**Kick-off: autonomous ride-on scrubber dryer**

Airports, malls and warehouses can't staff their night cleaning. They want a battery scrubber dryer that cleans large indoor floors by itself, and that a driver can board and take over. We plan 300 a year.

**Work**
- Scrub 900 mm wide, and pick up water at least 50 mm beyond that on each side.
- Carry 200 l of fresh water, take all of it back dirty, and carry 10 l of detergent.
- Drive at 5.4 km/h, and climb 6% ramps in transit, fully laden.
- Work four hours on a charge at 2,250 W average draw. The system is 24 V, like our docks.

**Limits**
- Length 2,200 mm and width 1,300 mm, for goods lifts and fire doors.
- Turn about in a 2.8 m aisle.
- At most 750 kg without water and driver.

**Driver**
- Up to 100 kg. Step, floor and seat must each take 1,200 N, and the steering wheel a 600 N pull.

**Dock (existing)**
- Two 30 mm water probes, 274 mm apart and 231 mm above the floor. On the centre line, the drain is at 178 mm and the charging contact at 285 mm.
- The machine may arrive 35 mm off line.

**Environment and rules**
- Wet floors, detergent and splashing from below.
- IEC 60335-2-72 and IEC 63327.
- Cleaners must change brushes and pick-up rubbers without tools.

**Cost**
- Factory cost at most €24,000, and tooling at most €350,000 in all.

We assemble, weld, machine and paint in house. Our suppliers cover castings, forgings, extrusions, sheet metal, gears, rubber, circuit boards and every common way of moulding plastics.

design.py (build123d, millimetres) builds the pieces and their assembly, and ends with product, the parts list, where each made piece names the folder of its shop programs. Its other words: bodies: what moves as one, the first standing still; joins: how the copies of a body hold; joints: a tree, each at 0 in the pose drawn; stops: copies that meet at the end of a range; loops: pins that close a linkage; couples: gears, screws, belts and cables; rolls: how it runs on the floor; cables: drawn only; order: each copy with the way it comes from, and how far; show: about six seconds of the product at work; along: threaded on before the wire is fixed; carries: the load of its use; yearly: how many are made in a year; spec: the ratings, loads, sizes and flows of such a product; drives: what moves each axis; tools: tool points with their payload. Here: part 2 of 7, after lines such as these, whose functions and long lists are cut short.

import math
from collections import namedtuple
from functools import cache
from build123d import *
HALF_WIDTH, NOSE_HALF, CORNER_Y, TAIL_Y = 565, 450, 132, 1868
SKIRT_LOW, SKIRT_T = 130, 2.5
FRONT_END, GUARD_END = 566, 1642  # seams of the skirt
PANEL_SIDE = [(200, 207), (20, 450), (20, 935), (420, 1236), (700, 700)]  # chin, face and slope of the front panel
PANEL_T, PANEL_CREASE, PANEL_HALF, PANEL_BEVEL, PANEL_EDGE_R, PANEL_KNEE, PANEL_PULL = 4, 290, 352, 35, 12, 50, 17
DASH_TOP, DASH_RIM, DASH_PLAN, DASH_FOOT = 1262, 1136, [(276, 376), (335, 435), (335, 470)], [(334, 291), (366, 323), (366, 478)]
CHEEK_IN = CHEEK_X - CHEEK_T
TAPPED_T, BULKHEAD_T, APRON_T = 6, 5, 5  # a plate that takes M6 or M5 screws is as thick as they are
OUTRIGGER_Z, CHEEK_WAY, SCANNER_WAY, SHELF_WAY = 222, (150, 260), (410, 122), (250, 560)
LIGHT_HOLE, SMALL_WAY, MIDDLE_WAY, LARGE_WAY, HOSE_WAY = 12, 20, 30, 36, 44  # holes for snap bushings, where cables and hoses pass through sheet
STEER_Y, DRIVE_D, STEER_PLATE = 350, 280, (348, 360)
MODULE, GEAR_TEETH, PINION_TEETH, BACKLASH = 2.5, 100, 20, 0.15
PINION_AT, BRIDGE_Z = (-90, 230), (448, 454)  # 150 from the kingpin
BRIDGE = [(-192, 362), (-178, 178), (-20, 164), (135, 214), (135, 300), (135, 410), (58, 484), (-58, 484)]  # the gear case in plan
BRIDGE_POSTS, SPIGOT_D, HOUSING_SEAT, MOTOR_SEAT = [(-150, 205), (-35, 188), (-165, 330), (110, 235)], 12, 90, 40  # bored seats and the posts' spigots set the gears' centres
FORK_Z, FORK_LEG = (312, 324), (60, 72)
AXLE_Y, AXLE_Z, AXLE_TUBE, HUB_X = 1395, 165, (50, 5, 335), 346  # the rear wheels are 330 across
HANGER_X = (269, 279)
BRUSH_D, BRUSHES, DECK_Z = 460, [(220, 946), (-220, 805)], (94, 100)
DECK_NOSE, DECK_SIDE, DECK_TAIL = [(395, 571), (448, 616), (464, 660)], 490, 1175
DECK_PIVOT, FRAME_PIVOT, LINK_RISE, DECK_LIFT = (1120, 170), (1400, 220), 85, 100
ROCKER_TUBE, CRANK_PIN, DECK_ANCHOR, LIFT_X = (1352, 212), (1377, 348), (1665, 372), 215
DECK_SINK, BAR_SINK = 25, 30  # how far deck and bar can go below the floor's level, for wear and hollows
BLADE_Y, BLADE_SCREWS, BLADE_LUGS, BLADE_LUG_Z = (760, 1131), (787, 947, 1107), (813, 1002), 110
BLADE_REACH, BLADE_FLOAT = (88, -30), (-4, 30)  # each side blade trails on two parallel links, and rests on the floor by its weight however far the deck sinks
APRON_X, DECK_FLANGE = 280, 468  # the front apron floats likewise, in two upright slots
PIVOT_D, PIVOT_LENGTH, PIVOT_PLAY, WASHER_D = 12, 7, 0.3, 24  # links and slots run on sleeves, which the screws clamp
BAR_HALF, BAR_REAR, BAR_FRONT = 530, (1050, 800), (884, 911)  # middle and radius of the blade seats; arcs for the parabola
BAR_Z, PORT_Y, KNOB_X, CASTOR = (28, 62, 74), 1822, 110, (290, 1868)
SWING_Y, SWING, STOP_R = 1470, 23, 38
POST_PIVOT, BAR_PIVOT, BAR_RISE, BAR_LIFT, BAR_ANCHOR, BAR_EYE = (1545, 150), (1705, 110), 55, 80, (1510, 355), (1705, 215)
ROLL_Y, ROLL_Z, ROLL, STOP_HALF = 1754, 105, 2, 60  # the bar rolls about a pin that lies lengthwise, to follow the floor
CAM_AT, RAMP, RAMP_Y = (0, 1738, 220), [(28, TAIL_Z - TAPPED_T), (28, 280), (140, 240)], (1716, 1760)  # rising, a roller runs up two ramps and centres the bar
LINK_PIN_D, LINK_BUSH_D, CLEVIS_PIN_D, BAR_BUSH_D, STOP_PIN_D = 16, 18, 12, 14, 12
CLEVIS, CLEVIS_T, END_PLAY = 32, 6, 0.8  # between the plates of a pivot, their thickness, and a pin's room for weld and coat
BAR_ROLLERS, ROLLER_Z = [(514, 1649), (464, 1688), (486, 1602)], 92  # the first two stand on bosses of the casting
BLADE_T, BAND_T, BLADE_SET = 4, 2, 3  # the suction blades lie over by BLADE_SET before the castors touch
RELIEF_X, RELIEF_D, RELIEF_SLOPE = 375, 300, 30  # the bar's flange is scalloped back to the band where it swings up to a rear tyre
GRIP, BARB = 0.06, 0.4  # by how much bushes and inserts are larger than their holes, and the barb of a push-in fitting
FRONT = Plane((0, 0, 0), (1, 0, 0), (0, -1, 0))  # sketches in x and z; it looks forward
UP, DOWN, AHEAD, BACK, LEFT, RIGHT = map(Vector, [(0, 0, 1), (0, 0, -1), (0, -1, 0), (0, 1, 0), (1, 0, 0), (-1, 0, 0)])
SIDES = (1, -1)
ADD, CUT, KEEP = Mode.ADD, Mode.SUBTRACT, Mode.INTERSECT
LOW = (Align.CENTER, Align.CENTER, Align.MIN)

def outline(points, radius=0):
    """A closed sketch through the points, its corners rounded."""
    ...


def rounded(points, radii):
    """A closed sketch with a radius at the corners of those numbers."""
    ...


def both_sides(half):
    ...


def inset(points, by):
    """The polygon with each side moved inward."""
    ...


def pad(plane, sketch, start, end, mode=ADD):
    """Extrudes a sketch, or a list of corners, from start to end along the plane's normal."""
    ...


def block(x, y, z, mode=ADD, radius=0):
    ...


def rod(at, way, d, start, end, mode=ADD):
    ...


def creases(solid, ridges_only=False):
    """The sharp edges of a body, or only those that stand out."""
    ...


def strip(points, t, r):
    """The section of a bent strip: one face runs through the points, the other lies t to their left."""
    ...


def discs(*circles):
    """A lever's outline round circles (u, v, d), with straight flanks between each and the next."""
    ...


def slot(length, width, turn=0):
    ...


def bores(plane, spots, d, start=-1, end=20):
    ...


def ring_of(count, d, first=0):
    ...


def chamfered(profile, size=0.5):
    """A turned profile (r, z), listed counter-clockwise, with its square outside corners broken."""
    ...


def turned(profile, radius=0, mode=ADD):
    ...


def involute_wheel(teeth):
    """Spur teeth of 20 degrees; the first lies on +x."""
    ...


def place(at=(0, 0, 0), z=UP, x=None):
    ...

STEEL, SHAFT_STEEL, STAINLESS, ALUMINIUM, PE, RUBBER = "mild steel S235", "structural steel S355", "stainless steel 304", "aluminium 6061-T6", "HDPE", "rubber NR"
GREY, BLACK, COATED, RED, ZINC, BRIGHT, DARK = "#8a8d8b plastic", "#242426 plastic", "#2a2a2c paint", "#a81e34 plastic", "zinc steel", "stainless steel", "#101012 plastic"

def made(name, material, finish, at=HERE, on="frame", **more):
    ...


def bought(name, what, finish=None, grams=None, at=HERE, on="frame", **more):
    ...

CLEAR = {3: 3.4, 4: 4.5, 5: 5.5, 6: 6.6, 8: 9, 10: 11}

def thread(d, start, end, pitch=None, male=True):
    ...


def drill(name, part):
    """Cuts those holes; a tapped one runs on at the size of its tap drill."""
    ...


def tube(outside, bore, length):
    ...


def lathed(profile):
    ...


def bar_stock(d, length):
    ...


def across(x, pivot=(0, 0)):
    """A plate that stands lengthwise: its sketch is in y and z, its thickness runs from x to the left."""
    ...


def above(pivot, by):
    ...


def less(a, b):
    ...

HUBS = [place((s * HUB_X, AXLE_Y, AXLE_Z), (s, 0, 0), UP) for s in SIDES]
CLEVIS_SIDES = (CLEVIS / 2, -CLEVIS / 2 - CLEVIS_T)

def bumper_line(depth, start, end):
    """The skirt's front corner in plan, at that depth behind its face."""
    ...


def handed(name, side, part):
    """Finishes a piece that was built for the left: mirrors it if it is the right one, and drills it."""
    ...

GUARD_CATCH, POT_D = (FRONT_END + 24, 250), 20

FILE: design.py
def bumper_carrier(name, side):
    with BuildPart() as part:
        pad(Plane.XY, strip(bumper_line(SKIRT_T, 262, FRONT_END + 46), TAPPED_T, 6), OUTRIGGER_Z, 292)  # the side guard shuts against its end
        bores(Plane.YZ, [GUARD_CATCH], POT_D + 0.4, HALF_WIDTH - 20, HALF_WIDTH)
        block((250, 404), (0, 20), (258, 300), CUT)
        block((HALF_WIDTH - 20, HALF_WIDTH), (FRONT_END, FRONT_END + 50), (274, 300), CUT)
        handed(name, side, part)
    return part.part


@made("Left bumper carrier", STEEL, COATED)
def make_left_bumper_carrier():
    return bumper_carrier("Left bumper carrier", 1)


@made("Right bumper carrier", STEEL, COATED)
def make_right_bumper_carrier():
    return bumper_carrier("Right bumper carrier", -1)


@bought("Guard magnet", "pot magnet 20 x 6, 90 N", ZINC, 14, [place((s * (HALF_WIDTH - SKIRT_T - TAPPED_T - 0.1), *GUARD_CATCH), (s, 0, 0)) for s in SIDES])
def make_guard_magnet():
    return lathed([(0, 0), (POT_D / 2, 0), (POT_D / 2, 6), (0, 6)])


def on_panel(face, z):
    """The point of the panel's chin (0), face (1) or slope (2) at that height, and the way into the machine."""
    a, b = (Vector(0, *p) for p in PANEL_SIDE[face:face + 2])
    return a + (b - a) * (z - a.Z) / (b.Z - a.Z), (b - a).normalized().rotate(Axis.X, -90)


TABS = [Plane(at, (s, 0, 0), Vector(s, 0, 0).cross(inward)).location for s in SIDES for at, inward in (on_panel(*p) for p in ((0, 410), (1, 534), (1, 733), (2, 1064)))]
BEVEL = Vector(1, 0, 0).rotate(Axis.Z, PANEL_BEVEL)
TAB_SEAT = Vector(PANEL_CREASE, 0, 0) + BEVEL * 18


@made("Panel tab", STEEL, COATED, TABS)
def make_panel_tab():
    under = Vector(PANEL_CREASE, 0, 0) + BEVEL.rotate(Axis.Z, 90) * PANEL_T
    with BuildPart() as part:
        knee = under + BEVEL * (CHEEK_IN - under.X) / BEVEL.X
        pad(Plane.XY, strip([tuple(under + BEVEL * 6)[:2], tuple(knee)[:2], (CHEEK_IN, 68)], 3, 3), -13, 13)
        drill("Panel tab", part)
    return part.part


@made("Can cradle", STEEL, COATED)
def make_can_cradle():
    with BuildPart() as part:
        pad(FRONT, strip([(CHEEK_IN, 940), (264, 940), (264, 486), (422, 486), (422, 502)], 2, 2), -602, -418)
    return part.part


@made("Console shelf", STEEL, COATED, [Pos(0, 0, DASH_RIM - 3)])
def make_console_shelf():
    with BuildPart() as part:
        block((165, 345), (490, 745), (0, 3), radius=10)
        bores(Plane.XY, [SHELF_WAY], SMALL_WAY)
        drill("Console shelf", part)
    return part.part


# ================================================================ steering and traction
KINGPIN_AT = [Pos(0, STEER_Y, 0)]
BEARING_Z = (334, 391)  # two 32008 taper roller bearings, 40 x 68 x 19
HOUSING = chamfered([(33.98, 334), (75, 334), (75, 348), (HOUSING_SEAT / 2 - 0.02, 348), (HOUSING_SEAT / 2 - 0.02, 410), (33.98, 410), (33.98, 391), (30, 391), (30, 353), (33.98, 353)])  # seats N7
KINGPIN = chamfered([(11, 316), (15, 312), (19.9, 312), (19.9, 324), (25, 324), (25, 334), (20.01, 334), (20.01, 409),
                     (18.98, 409), (18.98, 443), (16.4, 443), (16.4, 446), (17.5, 446), (17.5, 457), (14.99, 457), (14.99, 482), (11, 482)], 0.4)
GEAR_Z, KEY_Z = (414, 434), (410, 442)
GEAR_BLANK = chamfered([(19, 410), (25, 410), (25, 414), (MODULE * (GEAR_TEETH / 2 + 1), 414), (MODULE * (GEAR_TEETH / 2 + 1), 434), (32, 434), (32, 446), (19, 446)])  # its spigot bears on the cone alone
PINION_BLANK = chamfered([(7, 412), (MODULE * (PINION_TEETH / 2 + 1), 412), (MODULE * (PINION_TEETH / 2 + 1), 436), (7, 436)])
MESH_ANGLE = math.degrees(math.atan2(PINION_AT[1] - STEER_Y, PINION_AT[0]))
GEAR_AT = [Location((0, STEER_Y, 0), (0, 0, MESH_ANGLE))]
PINION_PLACE = [Location((*PINION_AT, 0), (0, 0, MESH_ANGLE + 180 / PINION_TEETH))]


@made("Steering housing", "steel C45", ZINC, KINGPIN_AT)
def make_steering_housing():
    with BuildPart() as part:
        turned(HOUSING)
        drill("Steering housing", part)
    return part.part


def race(outside, bore, width):
    return lathed(chamfered([(bore / 2, 0), (outside / 2, 0), (outside / 2, width), (bore / 2, width)], 0.6))


@bought("Steering cup", "sealed taper roller bearing 32008", "steel", 110, [Pos(0, STEER_Y, z) for z in BEARING_Z])
def make_steering_cup():
    return race(68, 54.1, 19)


@bought("Steering cone", "sealed taper roller bearing 32008", "steel", 160, [Pos(0, STEER_Y, z) for z in BEARING_Z], "fork")
def make_steering_cone():
    return race(54, 40, 19)


def key_section():
    with BuildSketch() as sketch:  # DIN 6885 A 10 x 8 x 32
        with Locations((0, sum(KEY_Z) / 2)):
            SlotOverall(KEY_Z[1] - KEY_Z[0], 10, rotation=90)
    return sketch.sketch


KINGPIN_THREAD, KEY_FLOOR = thread(35, 446, 457, 1.5), 14


@made("Kingpin", SHAFT_STEEL, COATED, GEAR_AT, "fork", threads=[KINGPIN_THREAD])
def make_kingpin():
    with BuildPart() as part:
        turned(KINGPIN)
        pad(Plane.YZ, key_section(), KEY_FLOOR, 20, CUT)
        pad(Plane.YZ, key_section(), -20, -KEY_FLOOR, CUT)
    return part.part


LINER = (22, 20, 30)  # outside, bore, length


@bought("Kingpin bush", "flanged plastic plain bearing 20 x 22 x 30", "#d8d2b8 plastic", 3, [place((0, STEER_Y, max(z for _, z in KINGPIN)), DOWN, LEFT)], "fork", material="acetal (POM)")
def make_kingpin_bush():
    return flanged_bush(*LINER)  # it lines the mouth, where the bore turns round the leads


@bought("Kingpin liner", "plastic plain bearing sleeve 20 x 22 x 30", "#d8d2b8 plastic", 3, [Pos(0, STEER_Y, FORK_Z[0] + 8)], "fork", material="acetal (POM)")
def make_kingpin_liner():
    outside, bore, length = LINER
    return lathed(chamfered([(bore / 2, 0), ((outside + GRIP) / 2, 0), ((outside + GRIP) / 2, length), (bore / 2, length)], 0.3))


@bought("Gear key", "parallel key DIN 6885 A 10x8x32", "steel", 19, [GEAR_AT[0] * Rot(0, 0, turn) for turn in (0, 180)], "fork")
def make_gear_key():
    with BuildPart() as part:
        pad(Plane.YZ, key_section(), KEY_FLOOR, KEY_FLOOR + 8)
    return part.part


GEAR_KEYWAY, PINION_KEYWAY, HUB_KEYWAY = (10, 22.3), (5, 9.3), (8, 15.8)  # DIN 6885: width, reach from the axis


def keyway(size, start, end, mode=CUT):
    block((0, size[1] - 0.3 * (mode == ADD)), (-size[0] / 2, size[0] / 2), (start, end), mode)


@made("Steering gear", "steel C45", "blackened steel", GEAR_AT, "fork")
def make_steering_gear():
    with BuildPart() as part:
        turned(GEAR_BLANK)
        pad(Plane.XY, involute_wheel(GEAR_TEETH), 400, 450, KEEP)
        width, reach = GEAR_KEYWAY
        block((-reach, reach), (-width / 2, width / 2), (400, 450), CUT)
    return part.part


@made("Pinion", "steel C45", "blackened steel", PINION_PLACE, "pinion")
def make_pinion():
    with BuildPart() as part:
        turned(PINION_BLANK)
        pad(Plane.XY, involute_wheel(PINION_TEETH), 400, 450, KEEP)
        keyway(PINION_KEYWAY, 400, 450)
    return part.part


@bought("Kingpin nut", "self-locking slotted nut KM7 M35x1.5", ZINC, 70, [Pos(0, STEER_Y, 446)], "fork", threads=[thread(35, 0, 8, 1.5, False)])
def make_kingpin_nut():
    with BuildPart() as part:
        add(tube(52, 35, 8))
        bores(Plane.XY, ring_of(4, 53), 6)
    return part.part


POST_LENGTH, SPIGOT_R = BRIDGE_Z[0] - STEER_PLATE[1], SPIGOT_D / 2 - 0.02
POST = chamfered([(0, -11), (SPIGOT_R, -11), (SPIGOT_R, 0), (10, 0), (10, POST_LENGTH), (SPIGOT_R, POST_LENGTH), (SPIGOT_R, POST_LENGTH + 5), (0, POST_LENGTH + 5)])


@made("Bridge post", STEEL, ZINC, [Pos(*p, STEER_PLATE[1]) for p in BRIDGE_POSTS])
def make_bridge_post():
    with BuildPart() as part:
        turned(POST)
        drill("Bridge post", part)
    return part.part


@made("Motor bridge", STEEL, ZINC, [Pos(0, 0, BRIDGE_Z[0])])
def make_motor_bridge():
    with BuildPart() as part:
        pad(Plane.XY, outline(inset(BRIDGE[:4] + BRIDGE[5:], -2), 6), 0, 6)
        bores(Plane.XY, [(0, STEER_Y)], 56)
        bores(Plane.XY, [PINION_AT], MOTOR_SEAT)
        bores(Plane.XY, BRIDGE_POSTS, SPIGOT_D)
        drill("Motor bridge", part)
    return part.part


def gear_guard(corners):
    """Half of the wall that hangs from the bridge round the gears."""
    with BuildPart() as part:
        pad(Plane.XY, strip(corners, 3, 3), STEER_PLATE[1] + 1, BRIDGE_Z[0])
    return part.part


@made("Front gear guard", STEEL, ZINC)
def make_front_gear_guard():
    return gear_guard([above(BRIDGE[0], -3), *BRIDGE[1:5]])


@made("Rear gear guard", STEEL, ZINC)
def make_rear_gear_guard():
    return gear_guard([above(BRIDGE[4], 1), *BRIDGE[5:], BRIDGE[0]])


STEER_UNIT = "geared servo motor 24 V 200 W 28:1"


@bought("Steering motor", STEER_UNIT, "aluminium", 4200, PINION_PLACE)
def make_steering_motor():
    with BuildPart() as part:
        turned([(10.05, 449), (MOTOR_SEAT / 2 - 0.02, 449), (MOTOR_SEAT / 2 - 0.02, 454), (41, 454), (41, 530), (38, 532), (38, 650), (30, 660), (0, 660), (0, 480), (10.05, 480)])
        block((30, 52), (-18, 18), (520, 560), radius=4)
        drill("Steering motor", part)
    return part.part


@bought("Steering shaft", STEER_UNIT, "steel", 135, PINION_PLACE, "pinion")
def make_steering_shaft():
    with BuildPart() as part:
        turned([(0, 412.3), (6.99, 412.3), (6.99, 436), (10, 436), (10, 479.9), (0, 479.9)])
        keyway(PINION_KEYWAY, 415, 433, ADD)
        drill("Steering shaft", part)
    return part.part


@bought("Pinion washer", "large washer DIN 9021 M6", ZINC, 3, [Pos(*PINION_AT, 410.4)], "pinion")
def make_pinion_washer():
    return tube(18, 6.4, 1.6)


ANGLE_UNIT = "absolute hollow-shaft encoder 30 mm on a spring plate, CAN"


@bought("Steering encoder", ANGLE_UNIT, BLACK, 220, [Pos(0, STEER_Y, BRIDGE_Z[1])])
def make_steering_encoder():
    with BuildPart() as part:
        pad(Plane.XY, discs((-46, 0, 14), (0, 0, 60), (46, 0, 14)), 0, 4)
        rod((0, 0, 0), UP, 72, 0, 20)
        bores(Plane.XY, [(0, 0)], 38.1, -1, 21)
        bores(Plane.XY, [(0, 0)], 56, -1, 3.5)
        drill("Steering encoder", part)
    return part.part


@bought("Encoder sleeve", ANGLE_UNIT, "steel", 40, [Pos(0, STEER_Y, BRIDGE_Z[1] + 4)], "fork", threads=[{**thread(4, 0, 0, male=False), "from": [19, 0, 20], "to": [15, 0, 20]}])
def make_encoder_sleeve():
    with BuildPart() as part:
        add(tube(38, 30, 24))
        rod((0, 0, 20), LEFT, 4, 0, 20, CUT)
    return part.part


@bought("Set screw", "ISO4026 M4x4", at=[place((18.99, STEER_Y, BRIDGE_Z[1] + 24), LEFT)], on="fork")
def make_set_screw():
    return lathed([(0, -4), (1.25, -4), (2, -3.25), (2, 0), (0, 0)])


@made("Fork crown", SHAFT_STEEL, COATED, [Pos(0, STEER_Y, FORK_Z[0])], "fork")
def make_fork_crown():
    with BuildPart() as part:
        pad(Plane.XY, outline([(-50, -45), (55, -80), (135, -80), (135, 80), (55, 80), (-50, 45)], 15), 0, 12)
        bores(Plane.XY, [(0, 0)], 40)
        drill("Fork crown", part)
    return part.part


LEAD_Z, LEAD_CLAMP_X, LEAD_LANES = 298, 92, [(-12, 8), (-3, 8), (6, 8), (13, 3)]  # the motor's leads under the crown: place and diameter of each


@made("Lead guard", STEEL, COATED, [Pos(0, STEER_Y, FORK_Z[0])], "fork")
def make_lead_guard():
    with BuildPart() as part:  # a channel between the leads and the tyre
        pad(Plane.YZ, strip([(-23, 0), (-23, -24), (23, -24), (23, 0)], 3, 3), -24, FORK_LEG[0])
    return part.part


@bought("Lead clamp", "two-part cable clamp for 3 x 8 and 3 mm, strain relief", BLACK, 25, [Pos(LEAD_CLAMP_X, STEER_Y, FORK_Z[0])], "fork", material="PA6")
def make_lead_clamp():
    with BuildPart() as part:
        block((-8, 8), (-32, 32), (-24, 0), radius=2)
        for y, d in LEAD_LANES:
            rod((0, y, LEAD_Z - FORK_Z[0]), LEFT, d + 0.4, -9, 9, CUT)
        drill("Lead clamp", part)
    return part.part


DRIVE_AXIS = [across(0, (STEER_Y, DRIVE_D / 2))]


@made("Fork leg", SHAFT_STEEL, COATED, [across(FORK_LEG[0], (STEER_Y, DRIVE_D / 2))], "fork")
def make_fork_leg():
    top = FORK_Z[0] - DRIVE_D / 2
    with BuildPart() as part:
        pad(Plane.XY, discs((0, 0, 176)), 0, 12)
        pad(Plane.XY, [(-88, 0), (88, 0), (72, top), (-72, top)], 0, 12)
        bores(Plane.XY, [(0, 0)], 100.5)
        pad(Plane.XY, outline(both_sides([(19, top - 21), (19, top + 21)]), 4), 0, 12, CUT)  # the motor's leads pass here
        drill("Fork leg", part)
    return part.part


@made("Fork gusset", SHAFT_STEEL, COATED, [place((FORK_LEG[1], STEER_Y + y, FORK_Z[0]), AHEAD, LEFT) for y in (-42, 50)], "fork")
def make_fork_gusset():
    with BuildPart() as part:
        pad(Plane.XY, [(0, -10), (0, -68), (10, -68), (56, -10), (56, 0), (10, 0)], 0, 8)
    return part.part


DRIVE_UNIT = "geared hub motor 24 V 1300 W 30:1"


@bought("Traction motor", DRIVE_UNIT, "aluminium", 15000, DRIVE_AXIS, "fork")
def make_traction_motor():
    with BuildPart() as part:
        turned([(30.05, -16), (49, -16), (49, 50), (50, 60), (50, 72), (85, 72), (85, 82), (62, 82), (62, 160), (56, 165), (0, 165), (0, 20), (30.05, 20)])
        block((-25, 25), (55, 78), (108, 150), radius=4)  # terminal box
        drill("Traction motor", part)
    return part.part


@bought("Traction flange", DRIVE_UNIT, "steel", 2500, DRIVE_AXIS, "drive wheel")
def make_traction_flange():
    with BuildPart() as part:
        turned([(0, -44), (22, -44), (22, -36), (49, -36), (49, -17), (30, -17), (30, 19.9), (0, 19.9)])
        drill("Traction flange", part)
    return part.part


@bought("Traction brake", "spring-applied brake 24 V 25 W, 12 N m, with shaft encoder", "blackened steel", 1500, DRIVE_AXIS, "fork")
def make_traction_brake():
    with BuildPart() as part:
        turned([(0, 165), (52, 165), (52, 185), (20, 185), (20, 196), (0, 196)])
        drill("Traction brake", part)
    return part.part


def tyre(r, rim, start, end, grooves=()):
    with BuildPart() as part:
        turned([(rim, start), (r, start), (r, end), (rim, end)])
        fillet(part.edges().filter_by(GeomType.CIRCLE).sort_by(SortBy.RADIUS)[-2:], 10)
        for z in grooves:
            turned([(r - 4, z - 1.5), (r + 1, z - 2.5), (r + 1, z + 2.5), (r - 4, z + 1.5)], mode=CUT)
    return part.part


@bought("Drive tyre", "polyurethane drive wheel 280 x 100", "#6f7173 plastic", 2400, DRIVE_AXIS, "drive wheel")
def make_drive_tyre():
    return tyre(DRIVE_D / 2, 112, -50, 50)


@bought("Drive rim", "polyurethane drive wheel 280 x 100", COATED, 5700, DRIVE_AXIS, "drive wheel")
def make_drive_rim():
    with BuildPart() as part:
        turned([(22.1, -44), (104, -44), (104, -50), (112, -50), (112, 50), (104, 50), (104, -36), (22.1, -36)])
        drill("Drive rim", part)
    return part.part


# ================================================================ rear wheels
WHEELS = ["left wheel", "right wheel"]
HUB = chamfered([(25.994, 0), (35, 0), (35, 44), (65, 44), (65, 56), (35, 56), (35, 80), (25.994, 80), (25.994, 63), (23, 63), (23, 17), (25.994, 17)])  # seats M7
BALL_ROW = [(16.8, 4.5), (14.8, 6.5), (14.8, 8.5), (16.8, 10.5)]  # the balls are drawn as a ridge of the outer ring in the inner ring's groove
HUB_BEARINGS = [hub * Pos(0, 0, z) for hub in HUBS for z in (2, 63)]


@made("Wheel hub", "steel C45", ZINC, HUBS, WHEELS)
def make_wheel_hub():
    with BuildPart() as part:
        turned(HUB)
        drill("Wheel hub", part)
    return part.part


@bought("Wheel bearing inner", "sealed ball bearing 6205-2RS", "steel", 45, HUB_BEARINGS)
def make_wheel_bearing_inner():
    return lathed([(12.5, 0.6), (13.1, 0), (16.8, 0), *BALL_ROW, (16.8, 15), (13.1, 15), (12.5, 14.4)])


@bought("Wheel bearing outer", "sealed ball bearing 6205-2RS", "steel", 83, HUB_BEARINGS, [wheel for wheel in WHEELS for _ in SIDES])
def make_wheel_bearing_outer():
    return lathed([(26, 0.6), (25.4, 0), *((r + 0.05, z) for r, z in [(16.8, 0), *BALL_ROW, (16.8, 15)]), (25.4, 15), (26, 14.4)])


SLEEVE = chamfered([(12.7, 17), (16, 17), (16, 63), (12.7, 63)], 0.3)


@made("Bearing sleeve", STEEL, ZINC, HUBS)
def make_bearing_sleeve():
    return lathed(SLEEVE)


BRUSH_BODIES = ["left brush", "right brush"]
BRUSH_AT, HUB_SEAT = [Pos(*p, 0) for p in BRUSHES], 46  # each brush hub's screw is sunk, to clear the floor when the bristles are worn


@made("End washer", STAINLESS, BRIGHT, [*(hub * Pos(0, 0, 78) for hub in HUBS), *(at * Pos(0, 0, HUB_SEAT - 4) for at in BRUSH_AT)], ["frame", "frame", *BRUSH_BODIES])
def make_end_washer():
    return tube(33, CLEAR[10], 4)


@bought("Rear tyre", "solid rubber wheel 330 x 90", "#6f7173 plastic", 3200, HUBS, WHEELS)
def make_rear_tyre():
    return tyre(AXLE_Z, 134, 4, 94, range(22, 77, 18))


@bought("Rear rim", "solid rubber wheel 330 x 90", "#3c3d3f paint", 4800, HUBS, WHEELS)
def make_rear_rim():
    with BuildPart() as part:
        turned([(35.1, 56), (100, 56), (129, 50), (129, 4), (134, 4), (134, 94), (129, 94), (124, 60), (100, 62), (35.1, 62)])
        drill("Rear rim", part)
    return part.part


# ================================================================ pivots and actuators
def pin_profile(d, grip):
    """A headed pin with the groove of a DIN 6799 clip; its clearance comes off the shank."""
    groove, clip = {12: (9, 1.1), 16: (12, 1.3)}[d]
    r, z = d / 2 - 0.04, grip + END_PLAY
    return [(0, -4), (r + 3.5, -4), (r + 4, -3.5), (r + 4, 0), (r, 0), (r, z), (groove / 2, z), (groove / 2, z + clip + 0.05), (r, z + clip + 0.05), (r, z + 3.5), (r - 1, z + 4.5), (0, z + 4.5)]


# Frame, rocker and deck are each welded to 3 mm over their width: a pack of shims at each pivot is made up to suit, and leaves SIDE_PLAY.
FLANGE_T, SHIM_T, SIDE_PLAY = 0.9, 3, 0.6
LINK_STEP = 10 + FLANGE_T + SHIM_T + SIDE_PLAY
LINK_X, TOWER_X = HANGER_X[0] - LINK_STEP, HANGER_X[0] - 2 * LINK_STEP
LINK_GRIP, SWING_GRIP, CLEVIS_GRIP = LINK_STEP + 10, 66, CLEVIS + 2 * CLEVIS_T
LINK_PINS = [place((s * x, *above(pivot, z)), (s, 0, 0), UP) for x, pivot in ((LINK_X, FRAME_PIVOT), (TOWER_X, DECK_PIVOT)) for s in SIDES for z in (0, LINK_RISE)]
LINK_PINS_ON = 4 * ["frame"] + 4 * ["deck"]
CLEVIS_PIVOTS = [(LIFT_X, DECK_ANCHOR, "frame"), (LIFT_X, CRANK_PIN, "rocker"), (0, POST_PIVOT, "post"), (0, above(POST_PIVOT, BAR_RISE), "post"), (0, BAR_ANCHOR, "post"),
                 (0, BAR_PIVOT, "head"), (0, above(BAR_PIVOT, BAR_RISE), "head"), (0, BAR_EYE, "head")]
CLEVIS_PINS = [*(across(x - CLEVIS_GRIP / 2, pivot) for x, pivot, _ in CLEVIS_PIVOTS), place((0, ROLL_Y + CLEVIS_GRIP / 2, ROLL_Z), AHEAD, DOWN)]
CLEVIS_PINS_ON = [*(body for *_, body in CLEVIS_PIVOTS), "head"]
SWING_PIN = place((0, SWING_Y, AXLE_Z + SWING_GRIP / 2), DOWN, LEFT)


@made("Link pin", STAINLESS, BRIGHT, LINK_PINS, LINK_PINS_ON)
def make_link_pin():
    return lathed(pin_profile(LINK_PIN_D, LINK_GRIP))


@made("Swing pin", STAINLESS, BRIGHT, [SWING_PIN])
def make_swing_pin():
    return lathed(pin_profile(LINK_PIN_D, SWING_GRIP))


@made("Clevis pin", "steel C45", ZINC, CLEVIS_PINS, CLEVIS_PINS_ON)
def make_clevis_pin():
    return lathed(pin_profile(CLEVIS_PIN_D, CLEVIS_GRIP))


SHIMS = [pin * Pos(0, 0, LINK_STEP - SHIM_T if body == "frame" else 10) for pin, body in zip(LINK_PINS, LINK_PINS_ON)]


@bought("Shim pack", "stainless shim rings DIN 988 16 x 22, 0 to 6 thick to suit", BRIGHT, 4, SHIMS, LINK_PINS_ON, material=STAINLESS)
def make_shim_pack():
    return tube(22, LINK_PIN_D + 0.1, SHIM_T)


def flanged_bush(outside, bore, length):
    """The flange lies below z = 0; the far end has a lead-in."""
    r = (outside + GRIP) / 2
    return lathed([(bore / 2, -FLANGE_T), (r + 3, -FLANGE_T), (r + 3, 0), (r, 0), (r, length - 1), (r - 0.4, length), (bore / 2, length)])


def e_clip(groove, outside, t):
    with BuildPart() as part:
        add(tube(outside, groove, t))
        block((0, outside), (-0.42 * groove, 0.42 * groove), (0, t), CUT)
    return part.part


@bought("Clip 12", "DIN6799 12", at=[*(pin * Pos(0, 0, LINK_GRIP + END_PLAY + 0.02) for pin in LINK_PINS), SWING_PIN * Pos(0, 0, SWING_GRIP + END_PLAY + 0.02)], on=[*LINK_PINS_ON, "frame"])
def make_clip_12():
    return e_clip(12, 23, 1.3)


@bought("Clip 9", "DIN6799 9", at=[pin * Pos(0, 0, CLEVIS_GRIP + END_PLAY + 0.02) for pin in CLEVIS_PINS], on=CLEVIS_PINS_ON)
def make_clip_9():
    return e_clip(9, 18.5, 1.1)


CASE_END = 172


def actuator_at(x, anchor, eye, flip):
    return [place((x, *anchor), (0, *less(eye, anchor)), (flip, 0, 0))]


def actuator_case(stroke):
    """A screw actuator from its rear eye along +z, with the motor beside the tube."""
    with BuildPart() as part:
        pad(Plane.YZ, discs((0, 0, 26), (0, 52, 26)), -15.5, 15.5)
        pad(Plane.XY, discs((0, 0, 44), (0, 42, 44)), 52, 82)
        rod((0, 0, 0), UP, 36, 82, CASE_END)
        rod((0, 42, 0), UP, 42, 82, 165)
        rod((0, 0, 0), UP, 20.1, 84, CASE_END, CUT)
        rod((0, 0, 0), UP, 26.1, 84, 94 + stroke[1] - stroke[0], CUT)  # its nut runs from end to end of this room
        bores(Plane.YZ, [(0, 0)], CLEVIS_PIN_D, -20, 20)
    return part.part


def actuator_rod(length, stroke, cushion=False):
    with BuildPart() as part:
        rod((0, 0, 0), UP, 20, 84 + stroke[1], length - 10)
        rod((0, 0, 0), UP, 26, 84 + stroke[1], 94 + stroke[1])
        if cushion:  # the housing of its spring
            rod((0, 0, 0), UP, 30, CASE_END + stroke[1] + 2, length - 16)
        rod((0, 0, length), LEFT, 26, -15.5, 15.5)
        bores(Plane.YZ, [(0, length)], CLEVIS_PIN_D, -20, 20)
    return part.part


def swung(point, pivot, angle):
    return tuple(Vector(less(point, pivot)).rotate(Axis.Z, angle) + Vector(pivot))[:2]


def link_turn(pivot, end, rise):
    """The angle by which a link turns when its end rises so far."""
    (along, drop), length = less(end, pivot), math.dist(end, pivot)
    return math.degrees(math.asin((drop + rise) / length) - math.asin(drop / length)) * math.copysign(1, along)


def bar_eye(rise):
    return above(swung(BAR_PIVOT, POST_PIVOT, link_turn(POST_PIVOT, BAR_PIVOT, rise)), BAR_EYE[1] - BAR_PIVOT[1])


# each rod's travel inward, from the head sunk to the head raised
DECK_STROKE = [round(math.dist(DECK_ANCHOR, CRANK_PIN) - math.dist(DECK_ANCHOR, swung(CRANK_PIN, FRAME_PIVOT, link_turn(FRAME_PIVOT, DECK_PIVOT, rise))), 1) for rise in (-DECK_SINK, DECK_LIFT)]
BAR_STROKE = [round(math.dist(BAR_ANCHOR, BAR_EYE) - math.dist(BAR_ANCHOR, bar_eye(rise)), 1) for rise in (-BAR_SINK, BAR_LIFT)]
# The deck weighs about 28 g on each cm2 of bristles; the rod's spring brings that to 30, and takes or adds what the brush current asks for. The bar floats on its castors.
DECK_UNIT = "self-locking screw actuator 24 V 60 W 2 kN, IP65, with Hall feedback and spring-cushioned rod"
BAR_UNIT = "self-locking screw actuator 24 V 36 W 750 N, IP65, with Hall feedback, pull only"


@bought("Deck actuator", DECK_UNIT, "#4a4c50 paint", 1900, actuator_at(LIFT_X, DECK_ANCHOR, CRANK_PIN, -1), "deck actuator")
def make_deck_actuator():
    return actuator_case(DECK_STROKE)


@bought("Deck rod", DECK_UNIT, BRIGHT, 400, actuator_at(LIFT_X, DECK_ANCHOR, CRANK_PIN, -1), "deck rod")
def make_deck_rod():
    return actuator_rod(math.dist(DECK_ANCHOR, CRANK_PIN), DECK_STROKE, cushion=True)


@bought("Bar actuator", BAR_UNIT, "#4a4c50 paint", 1300, actuator_at(0, BAR_ANCHOR, BAR_EYE, -1), "bar actuator")
def make_bar_actuator():
    return actuator_case(BAR_STROKE)


@bought("Bar rod", BAR_UNIT, BRIGHT, 300, actuator_at(0, BAR_ANCHOR, BAR_EYE, -1), "bar rod")
def make_bar_rod():
    return actuator_rod(math.dist(BAR_ANCHOR, BAR_EYE), BAR_STROKE)


# ================================================================ brush deck
REACH = less(DECK_PIVOT, FRAME_PIVOT)
LINK_SIDES = (LINK_X, -LINK_X - 10)


@made("Rocker arm", STEEL, COATED, [across(x, FRAME_PIVOT) for x in LINK_SIDES], "rocker")
def make_rocker_arm():
    middle = less(ROCKER_TUBE, FRAME_PIVOT)
    with BuildPart() as part:
        pad(Plane.XY, discs((0, 0, 38), (*middle, 58), (*REACH, 38)), 0, 10)
        bores(Plane.XY, [(0, 0), REACH], LINK_BUSH_D)
        bores(Plane.XY, [middle], 36.4)
    return part.part


@made("Rocker tube", STEEL, COATED, [across(-LINK_X - 8, ROCKER_TUBE)], "rocker")
def make_rocker_tube():
    return tube(36, 28, 2 * LINK_X + 16)


@made("Crank", STEEL, COATED, [across(LIFT_X + x, ROCKER_TUBE) for x in CLEVIS_SIDES], "rocker")
def make_crank():
    eye = less(CRANK_PIN, ROCKER_TUBE)
    with BuildPart() as part:
        pad(Plane.XY, discs((0, 0, 60), (*eye, 32)), 0, CLEVIS_T)
        bores(Plane.XY, [(0, 0)], 36.4)
        bores(Plane.XY, [eye], CLEVIS_PIN_D)
    return part.part


@made("Deck link", STEEL, COATED, [across(x, above(FRAME_PIVOT, LINK_RISE)) for x in LINK_SIDES], ["left link", "right link"])
def make_deck_link():
    with BuildPart() as part:
        pad(Plane.XY, discs((0, 0, 38), (*REACH, 38)), 0, 10)
        bores(Plane.XY, [(0, 0), REACH], LINK_BUSH_D)
    return part.part


POST_HALF = 23.5
LINK_BUSHES = [place((s * x, *above(pivot, z)), (s * way, 0, 0), UP) for z in (0, LINK_RISE) for s in SIDES for x, pivot, way in ((LINK_X + 10, FRAME_PIVOT, -1), (LINK_X, DECK_PIVOT, 1))]


@bought("Link bush", "flanged plastic plain bearing 16 x 18 x 10", "#d8d2b8 plastic", 1, [*LINK_BUSHES, *(place((0, SWING_Y, AXLE_Z + s * POST_HALF), (0, 0, -s), LEFT) for s in SIDES)],
        4 * ["rocker"] + 2 * ["left link"] + 2 * ["right link"] + 2 * ["post"], material="acetal (POM)")
def make_link_bush():
    return flanged_bush(LINK_BUSH_D, LINK_PIN_D, 10)


NOZZLES = [(x - math.copysign(20, x), y - 104) for x, y in BRUSHES]


@made("Deck plate", STEEL, COATED, on="deck")
def make_deck_plate():
    low, top = DECK_Z
    with BuildPart() as part:
        pad(Plane.XY, both_sides([*DECK_NOSE, (DECK_SIDE + 14, 698), (DECK_SIDE + 14, 726), (DECK_FLANGE - 14, 738), (DECK_FLANGE - 14, 1140), (430, DECK_TAIL)]), low, top)
        fillet(part.edges().filter_by(Axis.Z).filter_by(lambda edge: edge.center().Y < DECK_NOSE[-1][1] - 1), 4)
        pad(FRONT, strip([(DECK_FLANGE, 56), (DECK_FLANGE, top), (DECK_FLANGE - 14, top)], top - low, 6), -1130, -745)
        mirror(about=Plane.YZ)
        bores(Plane.XY.offset(low), BRUSHES, 60)
        bores(Plane.XY.offset(low), NOZZLES, 16)
        drill("Deck plate", part)
    return part.part


def deck_nose(depth):
    """The deck's front edge in plan, that far ahead of the apron's inner face."""
    end, depth = DECK_NOSE[-1], depth + (PIVOT_LENGTH - APRON_T) / 2
    way = (Vector(end) - Vector(DECK_NOSE[-2])).normalized().rotate(Axis.Z, -90)
    half = [*inset([(0, DECK_NOSE[0][1]), *DECK_NOSE, (0, end[1])], -depth)[1:3], tuple(Vector(end) + way * depth)[:2]]
    return [*((-x, y) for x, y in half[::-1]), *half]


APRON_PIVOTS = [(s * APRON_X, DECK_NOSE[0][1], BLADE_LUG_Z) for s in SIDES]


@made("Deck apron", STAINLESS, BRIGHT, on="apron")
def make_deck_apron():
    top, face, way = DECK_Z[1] + 8, FRONT.offset(-deck_nose(0)[2][1]), PIVOT_D + PIVOT_PLAY
    with BuildPart() as part:
        pad(Plane.XY, strip(deck_nose(APRON_T), APRON_T, 5), 26, top)
        for x, _, z in APRON_PIVOTS:
            pad(face, rounded([(x - 30, top), (x + 30, top), (x + 14, z + 16), (x - 14, z + 16)], {2: 4, 3: 4}), 0, APRON_T)
            pad(face, Pos(x, z - DECK_SINK / 2) * slot(DECK_SINK + PIVOT_D, way, 90), 0, APRON_T, CUT)
        drill("Deck apron", part)
    return part.part


@made("Deck skirt", RUBBER, RED, on="apron")
def make_deck_skirt():
    with BuildPart() as part:  # it holds the water under the head while reversing
        pad(Plane.XY, strip(deck_nose(APRON_T + BLADE_T), BLADE_T, 5 + APRON_T), 3, 54)
        drill("Deck skirt", part)
    return part.part


@made("Skirt band", STAINLESS, BRIGHT, on="apron")
def make_skirt_band():
    with BuildPart() as part:
        pad(Plane.XY, strip(deck_nose(APRON_T + BLADE_T + BAND_T), BAND_T, 5 + APRON_T + BLADE_T), 26, 54)
        drill("Skirt band", part)
    return part.part


@made("Deck tower", STEEL, COATED, [across(x, DECK_PIVOT) for x in (TOWER_X, -TOWER_X - 10)], "deck")
def make_deck_tower():
    foot = DECK_Z[1] - DECK_PIVOT[1]
    with BuildPart() as part:
        pad(Plane.XY, outline([(-75, foot), (42, foot), (22, LINK_RISE + 20), (-22, LINK_RISE + 20)], 3), 0, 10)
        bores(Plane.XY, [(0, 0), (0, LINK_RISE)], LINK_PIN_D)
    return part.part


def flanks(depth, t):
    return [across(x) for x in (DECK_SIDE + depth, -DECK_SIDE - depth - t)]


BLADES, BLADE_LINKS = ["left blade", "right blade"], [f"{side} {end} blade link" for side in ("left", "right") for end in ("front", "rear")]
BLADE_PIVOTS = [(y, BLADE_LUG_Z) for y in BLADE_LUGS]
BLADE_EARS = [(y + BLADE_REACH[0], z + BLADE_REACH[1]) for y, z in BLADE_PIVOTS]
BLADE_LINK_X, BLADE_LINK_D, BLADE_STOP_D = DECK_SIDE - (PIVOT_LENGTH + TAPPED_T) / 2, 24, 12
BLADE_TURNS = [round(link_turn(BLADE_PIVOTS[0], BLADE_EARS[0], rise), 1) for rise in BLADE_FLOAT]

BLADE_STOP = swung((BLADE_LUGS[0] + 50, BLADE_LUG_Z - (BLADE_LINK_D + BLADE_STOP_D) / 2), BLADE_PIVOTS[0], math.degrees(math.atan2(*BLADE_REACH[::-1])) + BLADE_TURNS[0])


@made("Blade holder", STEEL, COATED, flanks(0, TAPPED_T), BLADES)
def make_blade_holder():
    (front, back), top = BLADE_Y, BLADE_LUG_Z - WASHER_D / 2 - BLADE_FLOAT[1]  # at the top of its float this edge meets the upper pivots' washers
    (y0, z), (y1, _) = BLADE_EARS
    ears = [(back, top), (y1 + 16, z + 15), (y1 - 16, z + 15), (y1 - 46, top), (y0 + 42, top), (y0 + 16, z + 15), (y0 - 16, z + 15), (y0 - 46, top)]
    with BuildPart() as part:
        pad(Plane.XY, outline([(front, 28), (back, 28), *ears, (front + 26, top), (front + 14, z + 15), (front, z + 15)], 6), 0, TAPPED_T)
        bores(Plane.XY, BLADE_EARS, PIVOT_D + PIVOT_PLAY)
        drill("Blade holder", part)
    return part.part


@made("Blade link", STEEL, COATED, [across(x, pivot) for x in (BLADE_LINK_X, -BLADE_LINK_X - TAPPED_T) for pivot in BLADE_PIVOTS], BLADE_LINKS)
def make_blade_link():
    with BuildPart() as part:
        pad(Plane.XY, discs((0, 0, BLADE_LINK_D), (*BLADE_REACH, BLADE_LINK_D)), 0, TAPPED_T)
        bores(Plane.XY, [(0, 0)], PIVOT_D + PIVOT_PLAY)
        drill("Blade link", part)
    return part.part


@made("Blade stop", STEEL, COATED, [place((s * DECK_FLANGE, *BLADE_STOP), (s, 0, 0)) for s in SIDES], "deck")
def make_blade_stop():
    return bar_stock(BLADE_STOP_D, DECK_SIDE - 1 - DECK_FLANGE)  # the front link lands on it, and the blade rises with the deck


def lug_bar():
    with BuildPart() as part:
        Box(20, 30, 50, align=LOW)
    return part.part


LUGS = [*(place((s * (DECK_SIDE - PIVOT_LENGTH), *pivot), (-s, 0, 0), UP) for s in SIDES for pivot in BLADE_PIVOTS), *(place(pivot, BACK, UP) for pivot in APRON_PIVOTS)]
EAR_SLEEVES = [place((s * (BLADE_LINK_X + TAPPED_T), *ear), (s, 0, 0), UP) for s in SIDES for ear in BLADE_EARS]
LUG_SLEEVES = [lug * Rot(180, 0, 0) for lug in LUGS]


@made("Blade lug", STEEL, COATED, LUGS, "deck")
def make_blade_lug():
    with BuildPart() as part:  # four carry the side blades' links, two the apron
        add(lug_bar())
        drill("Blade lug", part)
    return part.part


def sleeve_profile(d, length):
    return [(4.25, 0), (d / 2 - 0.3, 0), (d / 2, 0.3), (d / 2, length - 0.3), (d / 2 - 0.3, length), (4.25, length)]


@made("Pivot sleeve", STAINLESS, BRIGHT, LUG_SLEEVES + EAR_SLEEVES, len(LUGS) * ["deck"] + BLADE_LINKS)
def make_pivot_sleeve():
    return lathed(sleeve_profile(PIVOT_D, PIVOT_LENGTH))


@made("Side blade", RUBBER, RED, flanks(TAPPED_T, BLADE_T), BLADES)
def make_side_blade():
    with BuildPart() as part:
        block(BLADE_Y, (0, 64), (0, BLADE_T), radius=3)
        drill("Side blade", part)
    return part.part


@made("Side band", STAINLESS, BRIGHT, flanks(TAPPED_T + BLADE_T, BAND_T), BLADES)
def make_side_band():
    with BuildPart() as part:
        block((BLADE_Y[0] + 12, BLADE_Y[1]), (27, 59), (0, BAND_T), radius=2)
        drill("Side band", part)
    return part.part


ROLLER_D, ROLLER_SLEEVE = 50, (14, 16)
ROLLER = chamfered([(7.25, 0.3), (ROLLER_D / 2, 0.3), (ROLLER_D / 2, 15.7), (7.25, 15.7)], 1.5)
DECK_ROLLERS = [(s * DECK_SIDE, 712, DECK_Z[1]) for s in SIDES]  # they stand 10 proud of the side blades' screws
TIP_ROLLERS = [(s * x, y, ROLLER_Z) for s in SIDES for x, y in BAR_ROLLERS]


ROLLERS, ROLLERS_ON = [*(Pos(*p) for p in DECK_ROLLERS + TIP_ROLLERS), place(CAM_AT, BACK, LEFT)], 2 * ["deck"] + len(TIP_ROLLERS) * ["bar"]


@made("Roller", "acetal (POM)", "#c9cbcc plastic", ROLLERS, [*ROLLERS_ON, "cam"])
def make_roller():
    return lathed(ROLLER)


@made("Roller sleeve", STAINLESS, BRIGHT, ROLLERS, [*ROLLERS_ON, "head"])
def make_roller_sleeve():
    return lathed(sleeve_profile(*ROLLER_SLEEVE))


BRUSH_UNIT = "geared brush motor 24 V 600 W 15:1"
MOTOR_AT = [Location((x, y, 0), (0, 0, 180 * (x > 0))) for x, y in BRUSHES]


@bought("Brush motor", BRUSH_UNIT, "aluminium", 10500, MOTOR_AT, "deck")
def make_brush_motor():
    with BuildPart() as part:
        pad(Plane.XY, discs((0, 0, 164), (45, 0, 134)), DECK_Z[1], 150)
        rod((45, 0, 0), UP, 124, 150, 285)
        rod((45, 0, 0), UP, 128, 270, 300)
        rod((0, 0, 0), UP, 32.1, 90, 130, CUT)
        drill("Brush motor", part)
    return part.part


@bought("Brush shaft", BRUSH_UNIT, "steel", 470, BRUSH_AT, BRUSH_BODIES)
def make_brush_shaft():
    with BuildPart() as part:
        turned([(0, HUB_SEAT + 0.4), (12.49, HUB_SEAT + 0.4), (12.49, 88), (16, 88), (16, 129.9), (0, 129.9)])
        keyway(HUB_KEYWAY, HUB_SEAT + 4, 86, ADD)
        drill("Brush shaft", part)
    return part.part


# The hub's nose centres a brush that is offered 12 aside, and its flared pockets turn the lobes home; the cone lets the brush tilt off.
BRUSH_HUB = chamfered([(12.5, HUB_SEAT), (17.5, HUB_SEAT), (17.5, 34), (30, 34), (35, 39), (41, 50), (42, 62), (69, 62), (69, 70), (25, 70), (25, 88), (12.5, 88)])
LOBES, LOBE_D, FLARE_Z, MAGNETS, MAGNET, HUB_FLANGE = ring_of(6, 88, 30), 20, (40, 50), ring_of(6, 122), (8, 4), (62, 70)
FLARE_D = LOBE_D + 2 * (FLARE_Z[1] - FLARE_Z[0])


@made("Brush hub", ALUMINIUM, "aluminium", BRUSH_AT, BRUSH_BODIES)
def make_brush_hub():
    pocket = lathed([(0, 30), (FLARE_D / 2, 30), (FLARE_D / 2, FLARE_Z[0]), (LOBE_D / 2, FLARE_Z[1]), (LOBE_D / 2, HUB_FLANGE[0]), (0, HUB_FLANGE[0])])
    with BuildPart() as part:
        turned(BRUSH_HUB)
        add([Pos(*lobe) * pocket for lobe in LOBES], mode=CUT)
        bores(Plane.XY.offset(HUB_FLANGE[0]), MAGNETS, MAGNET[0] + 0.1, 0, MAGNET[1])
        keyway(HUB_KEYWAY, 30, 90)
    return part.part


DISC_UNIT = "disc brush 460 mm with lobed socket and steel ring"


@bought("Brush ring", DISC_UNIT, ZINC, 92, [at * Pos(0, 0, 60) for at in BRUSH_AT], BRUSH_BODIES, material=STEEL)
def make_brush_ring():
    return tube(140, 110, 2)


@bought("Brush", DISC_UNIT, "#3a2226 plastic", 3000, BRUSH_AT, BRUSH_BODIES, material="PP")
def make_brush():
    r = BRUSH_D / 2
    with BuildPart() as part:
        turned([(42.3, 42), (92, 42), (92, 0), (138, 0), (138, 42), (156, 42), (156, 0), (r, 0), (r - 8, 42), (r - 4, 42), (r - 4, 62), (116, 62), (116, 54), (84, 54), (84, 62), (70, 62), (70, 60), (55, 60), (55, 62), (42.3, 62)])
        add([Pos(*lobe) * lathed([(0, 42), (9, 42), (9, 57), (4, 62), (0, 62)]) for lobe in LOBES])
        bores(Plane.XY, ring_of(6, 223), 8, 0, 56)  # water is flung to the groove's outer wall, and runs from there to the floor
    return part.part


@bought("Brush magnet", "MAGNET 8x4", at=[at * Pos(*p, 62) for at in BRUSH_AT for p in MAGNETS], on=[brush for brush in BRUSH_BODIES for _ in MAGNETS])
def make_brush_magnet():
    return bar_stock(*MAGNET)  # six hold about 85 N, three times the brush's weight


# ================================================================ suction bar
@made("Post block", STEEL, COATED, [Pos(0, SWING_Y, AXLE_Z)], "post")
def make_post_block():
    with BuildPart() as part:
        block((-CLEVIS / 2, CLEVIS / 2), (-18, STOP_R + 12), (-POST_HALF, POST_HALF))
        bores(Plane.XY, [(0, 0)], LINK_BUSH_D, -25, 25)
        bores(Plane.XY, [(0, STOP_R)], STOP_PIN_D, -25, 25)
    return part.part


@bought("Swing stop", "grooved pin ISO 8742 12 x 65", ZINC, 58, [Pos(0, SWING_Y + STOP_R, AXLE_Z - 32.5)], "post", material="steel C45")
def make_swing_stop():
    r = (STOP_PIN_D + GRIP) / 2
    return lathed(chamfered([(0, 0), (r, 0), (r, 65), (0, 65)], 0.8))  # it runs in the slots of both lugs


@made("Post plate", STEEL, COATED, [across(x) for x in CLEVIS_SIDES], "post")
def make_post_plate():
    with BuildPart() as part:
        pad(Plane.XY, outline([(1460, 147), (1522, 147), (1526, 130), (1564, 130), (1564, 220), (1542, 250), (1526, 374), (1490, 374), (1490, 335), (1522, 210), (1522, 183), (1460, 183)], 3), 0, CLEVIS_T)
        bores(Plane.XY, [POST_PIVOT, above(POST_PIVOT, BAR_RISE), BAR_ANCHOR], CLEVIS_PIN_D)
    return part.part


BAR_LINK = math.dist(POST_PIVOT, BAR_PIVOT)
BAR_LINKS, EYE_HALF = [place((0, *above(POST_PIVOT, z)), LEFT, (0, *less(BAR_PIVOT, POST_PIVOT))) for z in (0, BAR_RISE)], 14.5
ROLL_AT = place((0, ROLL_Y, ROLL_Z), BACK, UP)


@made("Bar link", ALUMINIUM, "aluminium", BAR_LINKS[:1], "lower link")
def make_bar_link():
    with BuildPart() as part:
        block((-14, BAR_LINK + 14), (-12.5, 12.5), (-EYE_HALF, EYE_HALF))
        bores(Plane.XY, [(0, 0), (BAR_LINK, 0)], BAR_BUSH_D, -16, 16)
    return part.part


@bought("Pitch link", "stainless turnbuckle link M12 with two bushed eyes and lock nuts, 155 to 175", BRIGHT, 380, BAR_LINKS[1:], "upper link")
def make_pitch_link():
    with BuildPart() as part:  # it sets the angle of the blades
        rod((0, 0, 0), LEFT, 12, 0, BAR_LINK)
        for start, end in ((36, 42), (43, BAR_LINK - 43), (BAR_LINK - 42, BAR_LINK - 36)):
            pad(Plane.YZ, ring_of(6, 21), start, end)
        for x in (0, BAR_LINK):
            rod((x, 0, 0), UP, 26, -15.5, 15.5)
        bores(Plane.XY, [(0, 0), (BAR_LINK, 0)], CLEVIS_PIN_D, -16, 16)
    return part.part


@bought("Bar bush", "flanged plastic plain bearing 12 x 14 x 12", "#d8d2b8 plastic", 1,
        [eye * place((0, 0, s * EYE_HALF), (0, 0, -s), LEFT) for eye in (BAR_LINKS[0], BAR_LINKS[0] * Pos(BAR_LINK, 0, 0), ROLL_AT) for s in SIDES], 4 * ["lower link"] + 2 * ["bar"], material="acetal (POM)")
def make_bar_bush():
    return flanged_bush(BAR_BUSH_D, CLEVIS_PIN_D, 12)


@made("Carrier plate", STEEL, COATED, [Pos(0, 0, BAR_Z[2])], "bar")
def make_carrier_plate():
    with BuildPart() as part:
        pad(Plane.XY, outline(both_sides([(45, 1716), (140, 1785), (140, 1835), (30, 1835), (30, 1792)]), 6), 0, 6)
        for s in SIDES:  # open slots: the bar comes off with its knobs slackened, and breaks away if it snags
            block((s * KNOB_X - CLEAR[8] / 2, s * KNOB_X + CLEAR[8] / 2), (over_channel(KNOB_X), 1840), (0, 6), CUT)
        drill("Carrier plate", part)
    return part.part


CARRIER_TOP, LUG_Y = BAR_Z[2] + 6, (ROLL_Y - CLEVIS / 2, ROLL_Y + CLEVIS / 2)


@made("Roll block", STEEL, COATED, [ROLL_AT], "bar")
def make_roll_block():
    with BuildPart() as part:
        block((CARRIER_TOP - ROLL_Z, 15), (-12.5, 12.5), (-EYE_HALF, EYE_HALF))
        bores(Plane.XY, [(0, 0)], BAR_BUSH_D, -16, 16)
    return part.part


@made("Carrier cheek", STEEL, COATED, [across(x) for x in CLEVIS_SIDES], "head")
def make_carrier_cheek():
    front, low, top = BAR_PIVOT[0] - 18, CARRIER_TOP + 8, BAR_EYE[1] + 18
    with BuildPart() as part:
        pad(Plane.XY, outline([(front, low), (LUG_Y[1], low), (LUG_Y[1], 130), (LUG_Y[0] - 1, 180), (LUG_Y[0] - 1, top), (front, top)], 3), 0, CLEVIS_T)
        bores(Plane.XY, [BAR_PIVOT, above(BAR_PIVOT, BAR_RISE), BAR_EYE], CLEVIS_PIN_D)
    return part.part


@made("Cam lug", STEEL, COATED, [place((0, LUG_Y[0], 0), AHEAD, LEFT)], "head")
def make_cam_lug():
    with BuildPart() as part:
        block((-CLEVIS / 2, CLEVIS / 2), (CARRIER_TOP + 8, CAM_AT[2] + 14), (0, CLEVIS_T), radius=2)
        bores(Plane.XY, [(0, ROLL_Z)], CLEVIS_PIN_D)
        drill("Cam lug", part)
    return part.part


@made("Roll stop", STEEL, COATED, [place((0, LUG_Y[1] + CLEVIS_T, 0), AHEAD, LEFT)], "head")
def make_roll_stop():
    low = round(CARRIER_TOP + (STOP_HALF - 2) * math.tan(math.radians(ROLL)), 1)
    with BuildPart() as part:  # the carrier meets its lower corners
        pad(Plane.XY, outline(both_sides([(STOP_HALF, low), (STOP_HALF, low + 14), (24, 130)]), 2), 0, CLEVIS_T)
        bores(Plane.XY, [(0, ROLL_Z)], CLEVIS_PIN_D)
    return part.part


@made("Centring ramp", STEEL, COATED, [Location((0, sum(RAMP_Y) / 2, 0), (0, 0, turn)) for turn in (0, 180)])
def make_centring_ramp():
    half = (RAMP_Y[1] - RAMP_Y[0]) / 2
    with BuildPart() as part:
        pad(FRONT, strip(RAMP, 5, 5), -half, half)
    return part.part


def seat_y(seat, x, out=0):
    return seat[0] + math.sqrt((seat[1] + out) ** 2 - x * x)


def crescent(out, half):
    """The bar in plan, that far outside both blade seats."""
    rear, front = ([(x, seat_y(seat, x, by)) for x in (-half, 0, half)] for seat, by in ((BAR_REAR, out), (BAR_FRONT, -out)))
    with BuildSketch() as sketch:
        with BuildLine():
            ThreePointArc(*front)
            Line(front[2], rear[2])
            ThreePointArc(*rear[::-1])
            Line(rear[0], front[0])
        make_face()
    return sketch.sketch


def drafted(wide, narrow, start, end, mode=ADD):
    loft([Plane.XY.offset(start) * wide, Plane.XY.offset(end) * narrow], ruled=True, mode=mode)


TIP_T, ON_BOSSES = 8, [p for p in TIP_ROLLERS if p[1] > BAR_ROLLERS[2][1]]
BAR_BOSSES, PORT_D = [(0, PORT_Y, 44, 112), *((x, y, 24, z - TIP_T) for x, y, z in ON_BOSSES)], 32


def tyre_relief(x, out=0):
    """A scallop in plan, which ends on the face of the front band, or that far behind it."""
    radial = Vector(x, seat_y(BAR_FRONT, x) - BAR_FRONT[0]).normalized()
    middle = Vector(0, BAR_FRONT[0]) + radial * (BAR_FRONT[1] - BLADE_T - BAND_T - RELIEF_D / 2)
    return discs((middle.X, middle.Y, RELIEF_D + 2 * out))


def bar_casting(stock=0):
    """The bar with its draft; stock: what the pattern carries on the blade seats and the bosses."""
    low, parting, top = BAR_Z
    with BuildPart() as part:
        drafted(crescent(10, BAR_HALF + 10), crescent(9.6, BAR_HALF + 9.6), parting, top)
        for s in SIDES:
            drafted(tyre_relief(s * RELIEF_X, (top - parting) * math.tan(math.radians(RELIEF_SLOPE))), tyre_relief(s * RELIEF_X), top, parting, CUT)
        drafted(crescent(1.5 * stock, BAR_HALF + 1.5 * stock), crescent(stock, BAR_HALF + stock), parting, low)
        drafted(crescent(-8.4, 431), crescent(-9.6, 430), low, parting, CUT)
        for x, y, d, z in BAR_BOSSES:
            drafted(discs((x, y, d + 0.06 * (z - top))), discs((x, y, d)), top - 1, z + stock)
        ridges = creases(part.solid(), True)
        roots = [edge for edge in creases(part.solid()) if edge not in ridges and edge.bounding_box().size.Z < 0.1]
        fillet([edge for edge in roots if stock or edge.is_closed or crescent(-5, 440).face().is_inside(edge @ 0.5 - UP * parting)], 2.5)
    return part.part


@made("Suction bar", "aluminium A356", "#d6d8da paint", on="bar")
def make_suction_bar():
    with BuildPart() as part:
        add(bar_casting())
        bores(Plane.XY, [(0, PORT_Y)], PORT_D, BAR_Z[1] - 5, 120)
        drill("Suction bar", part)
    return part.part


@made("Tip plate", "aluminium 5052-H32", "#d6d8da paint", [place((0, 0, ROLLER_Z - TIP_T), UP, LEFT), place((0, 0, ROLLER_Z), DOWN, RIGHT)], "bar")
def make_tip_plate():
    with BuildPart() as part:  # the rounded tip is a plate of its own, which leaves the cutter its way round the blade seats
        pad(Plane.XY, outline(inset(BAR_ROLLERS, -22), 22), 0, TIP_T)
        drill("Tip plate", part)
    return part.part


CUFF_TOP = BAR_BOSSES[0][3] + 24


@bought("Hose cuff", "push-on rubber cuff for suction hose DN38", DARK, 45, [Pos(0, PORT_Y, BAR_BOSSES[0][3])], "bar", material="rubber EPDM")
def make_hose_cuff():
    r = BAR_BOSSES[0][2] / 2
    return lathed([(r - 0.2, -24), (r + 5, -24), (r + 5, 4), (r + 1, 24), (PORT_D / 2, 24), (PORT_D / 2, 0), (r - 0.4, 0)])
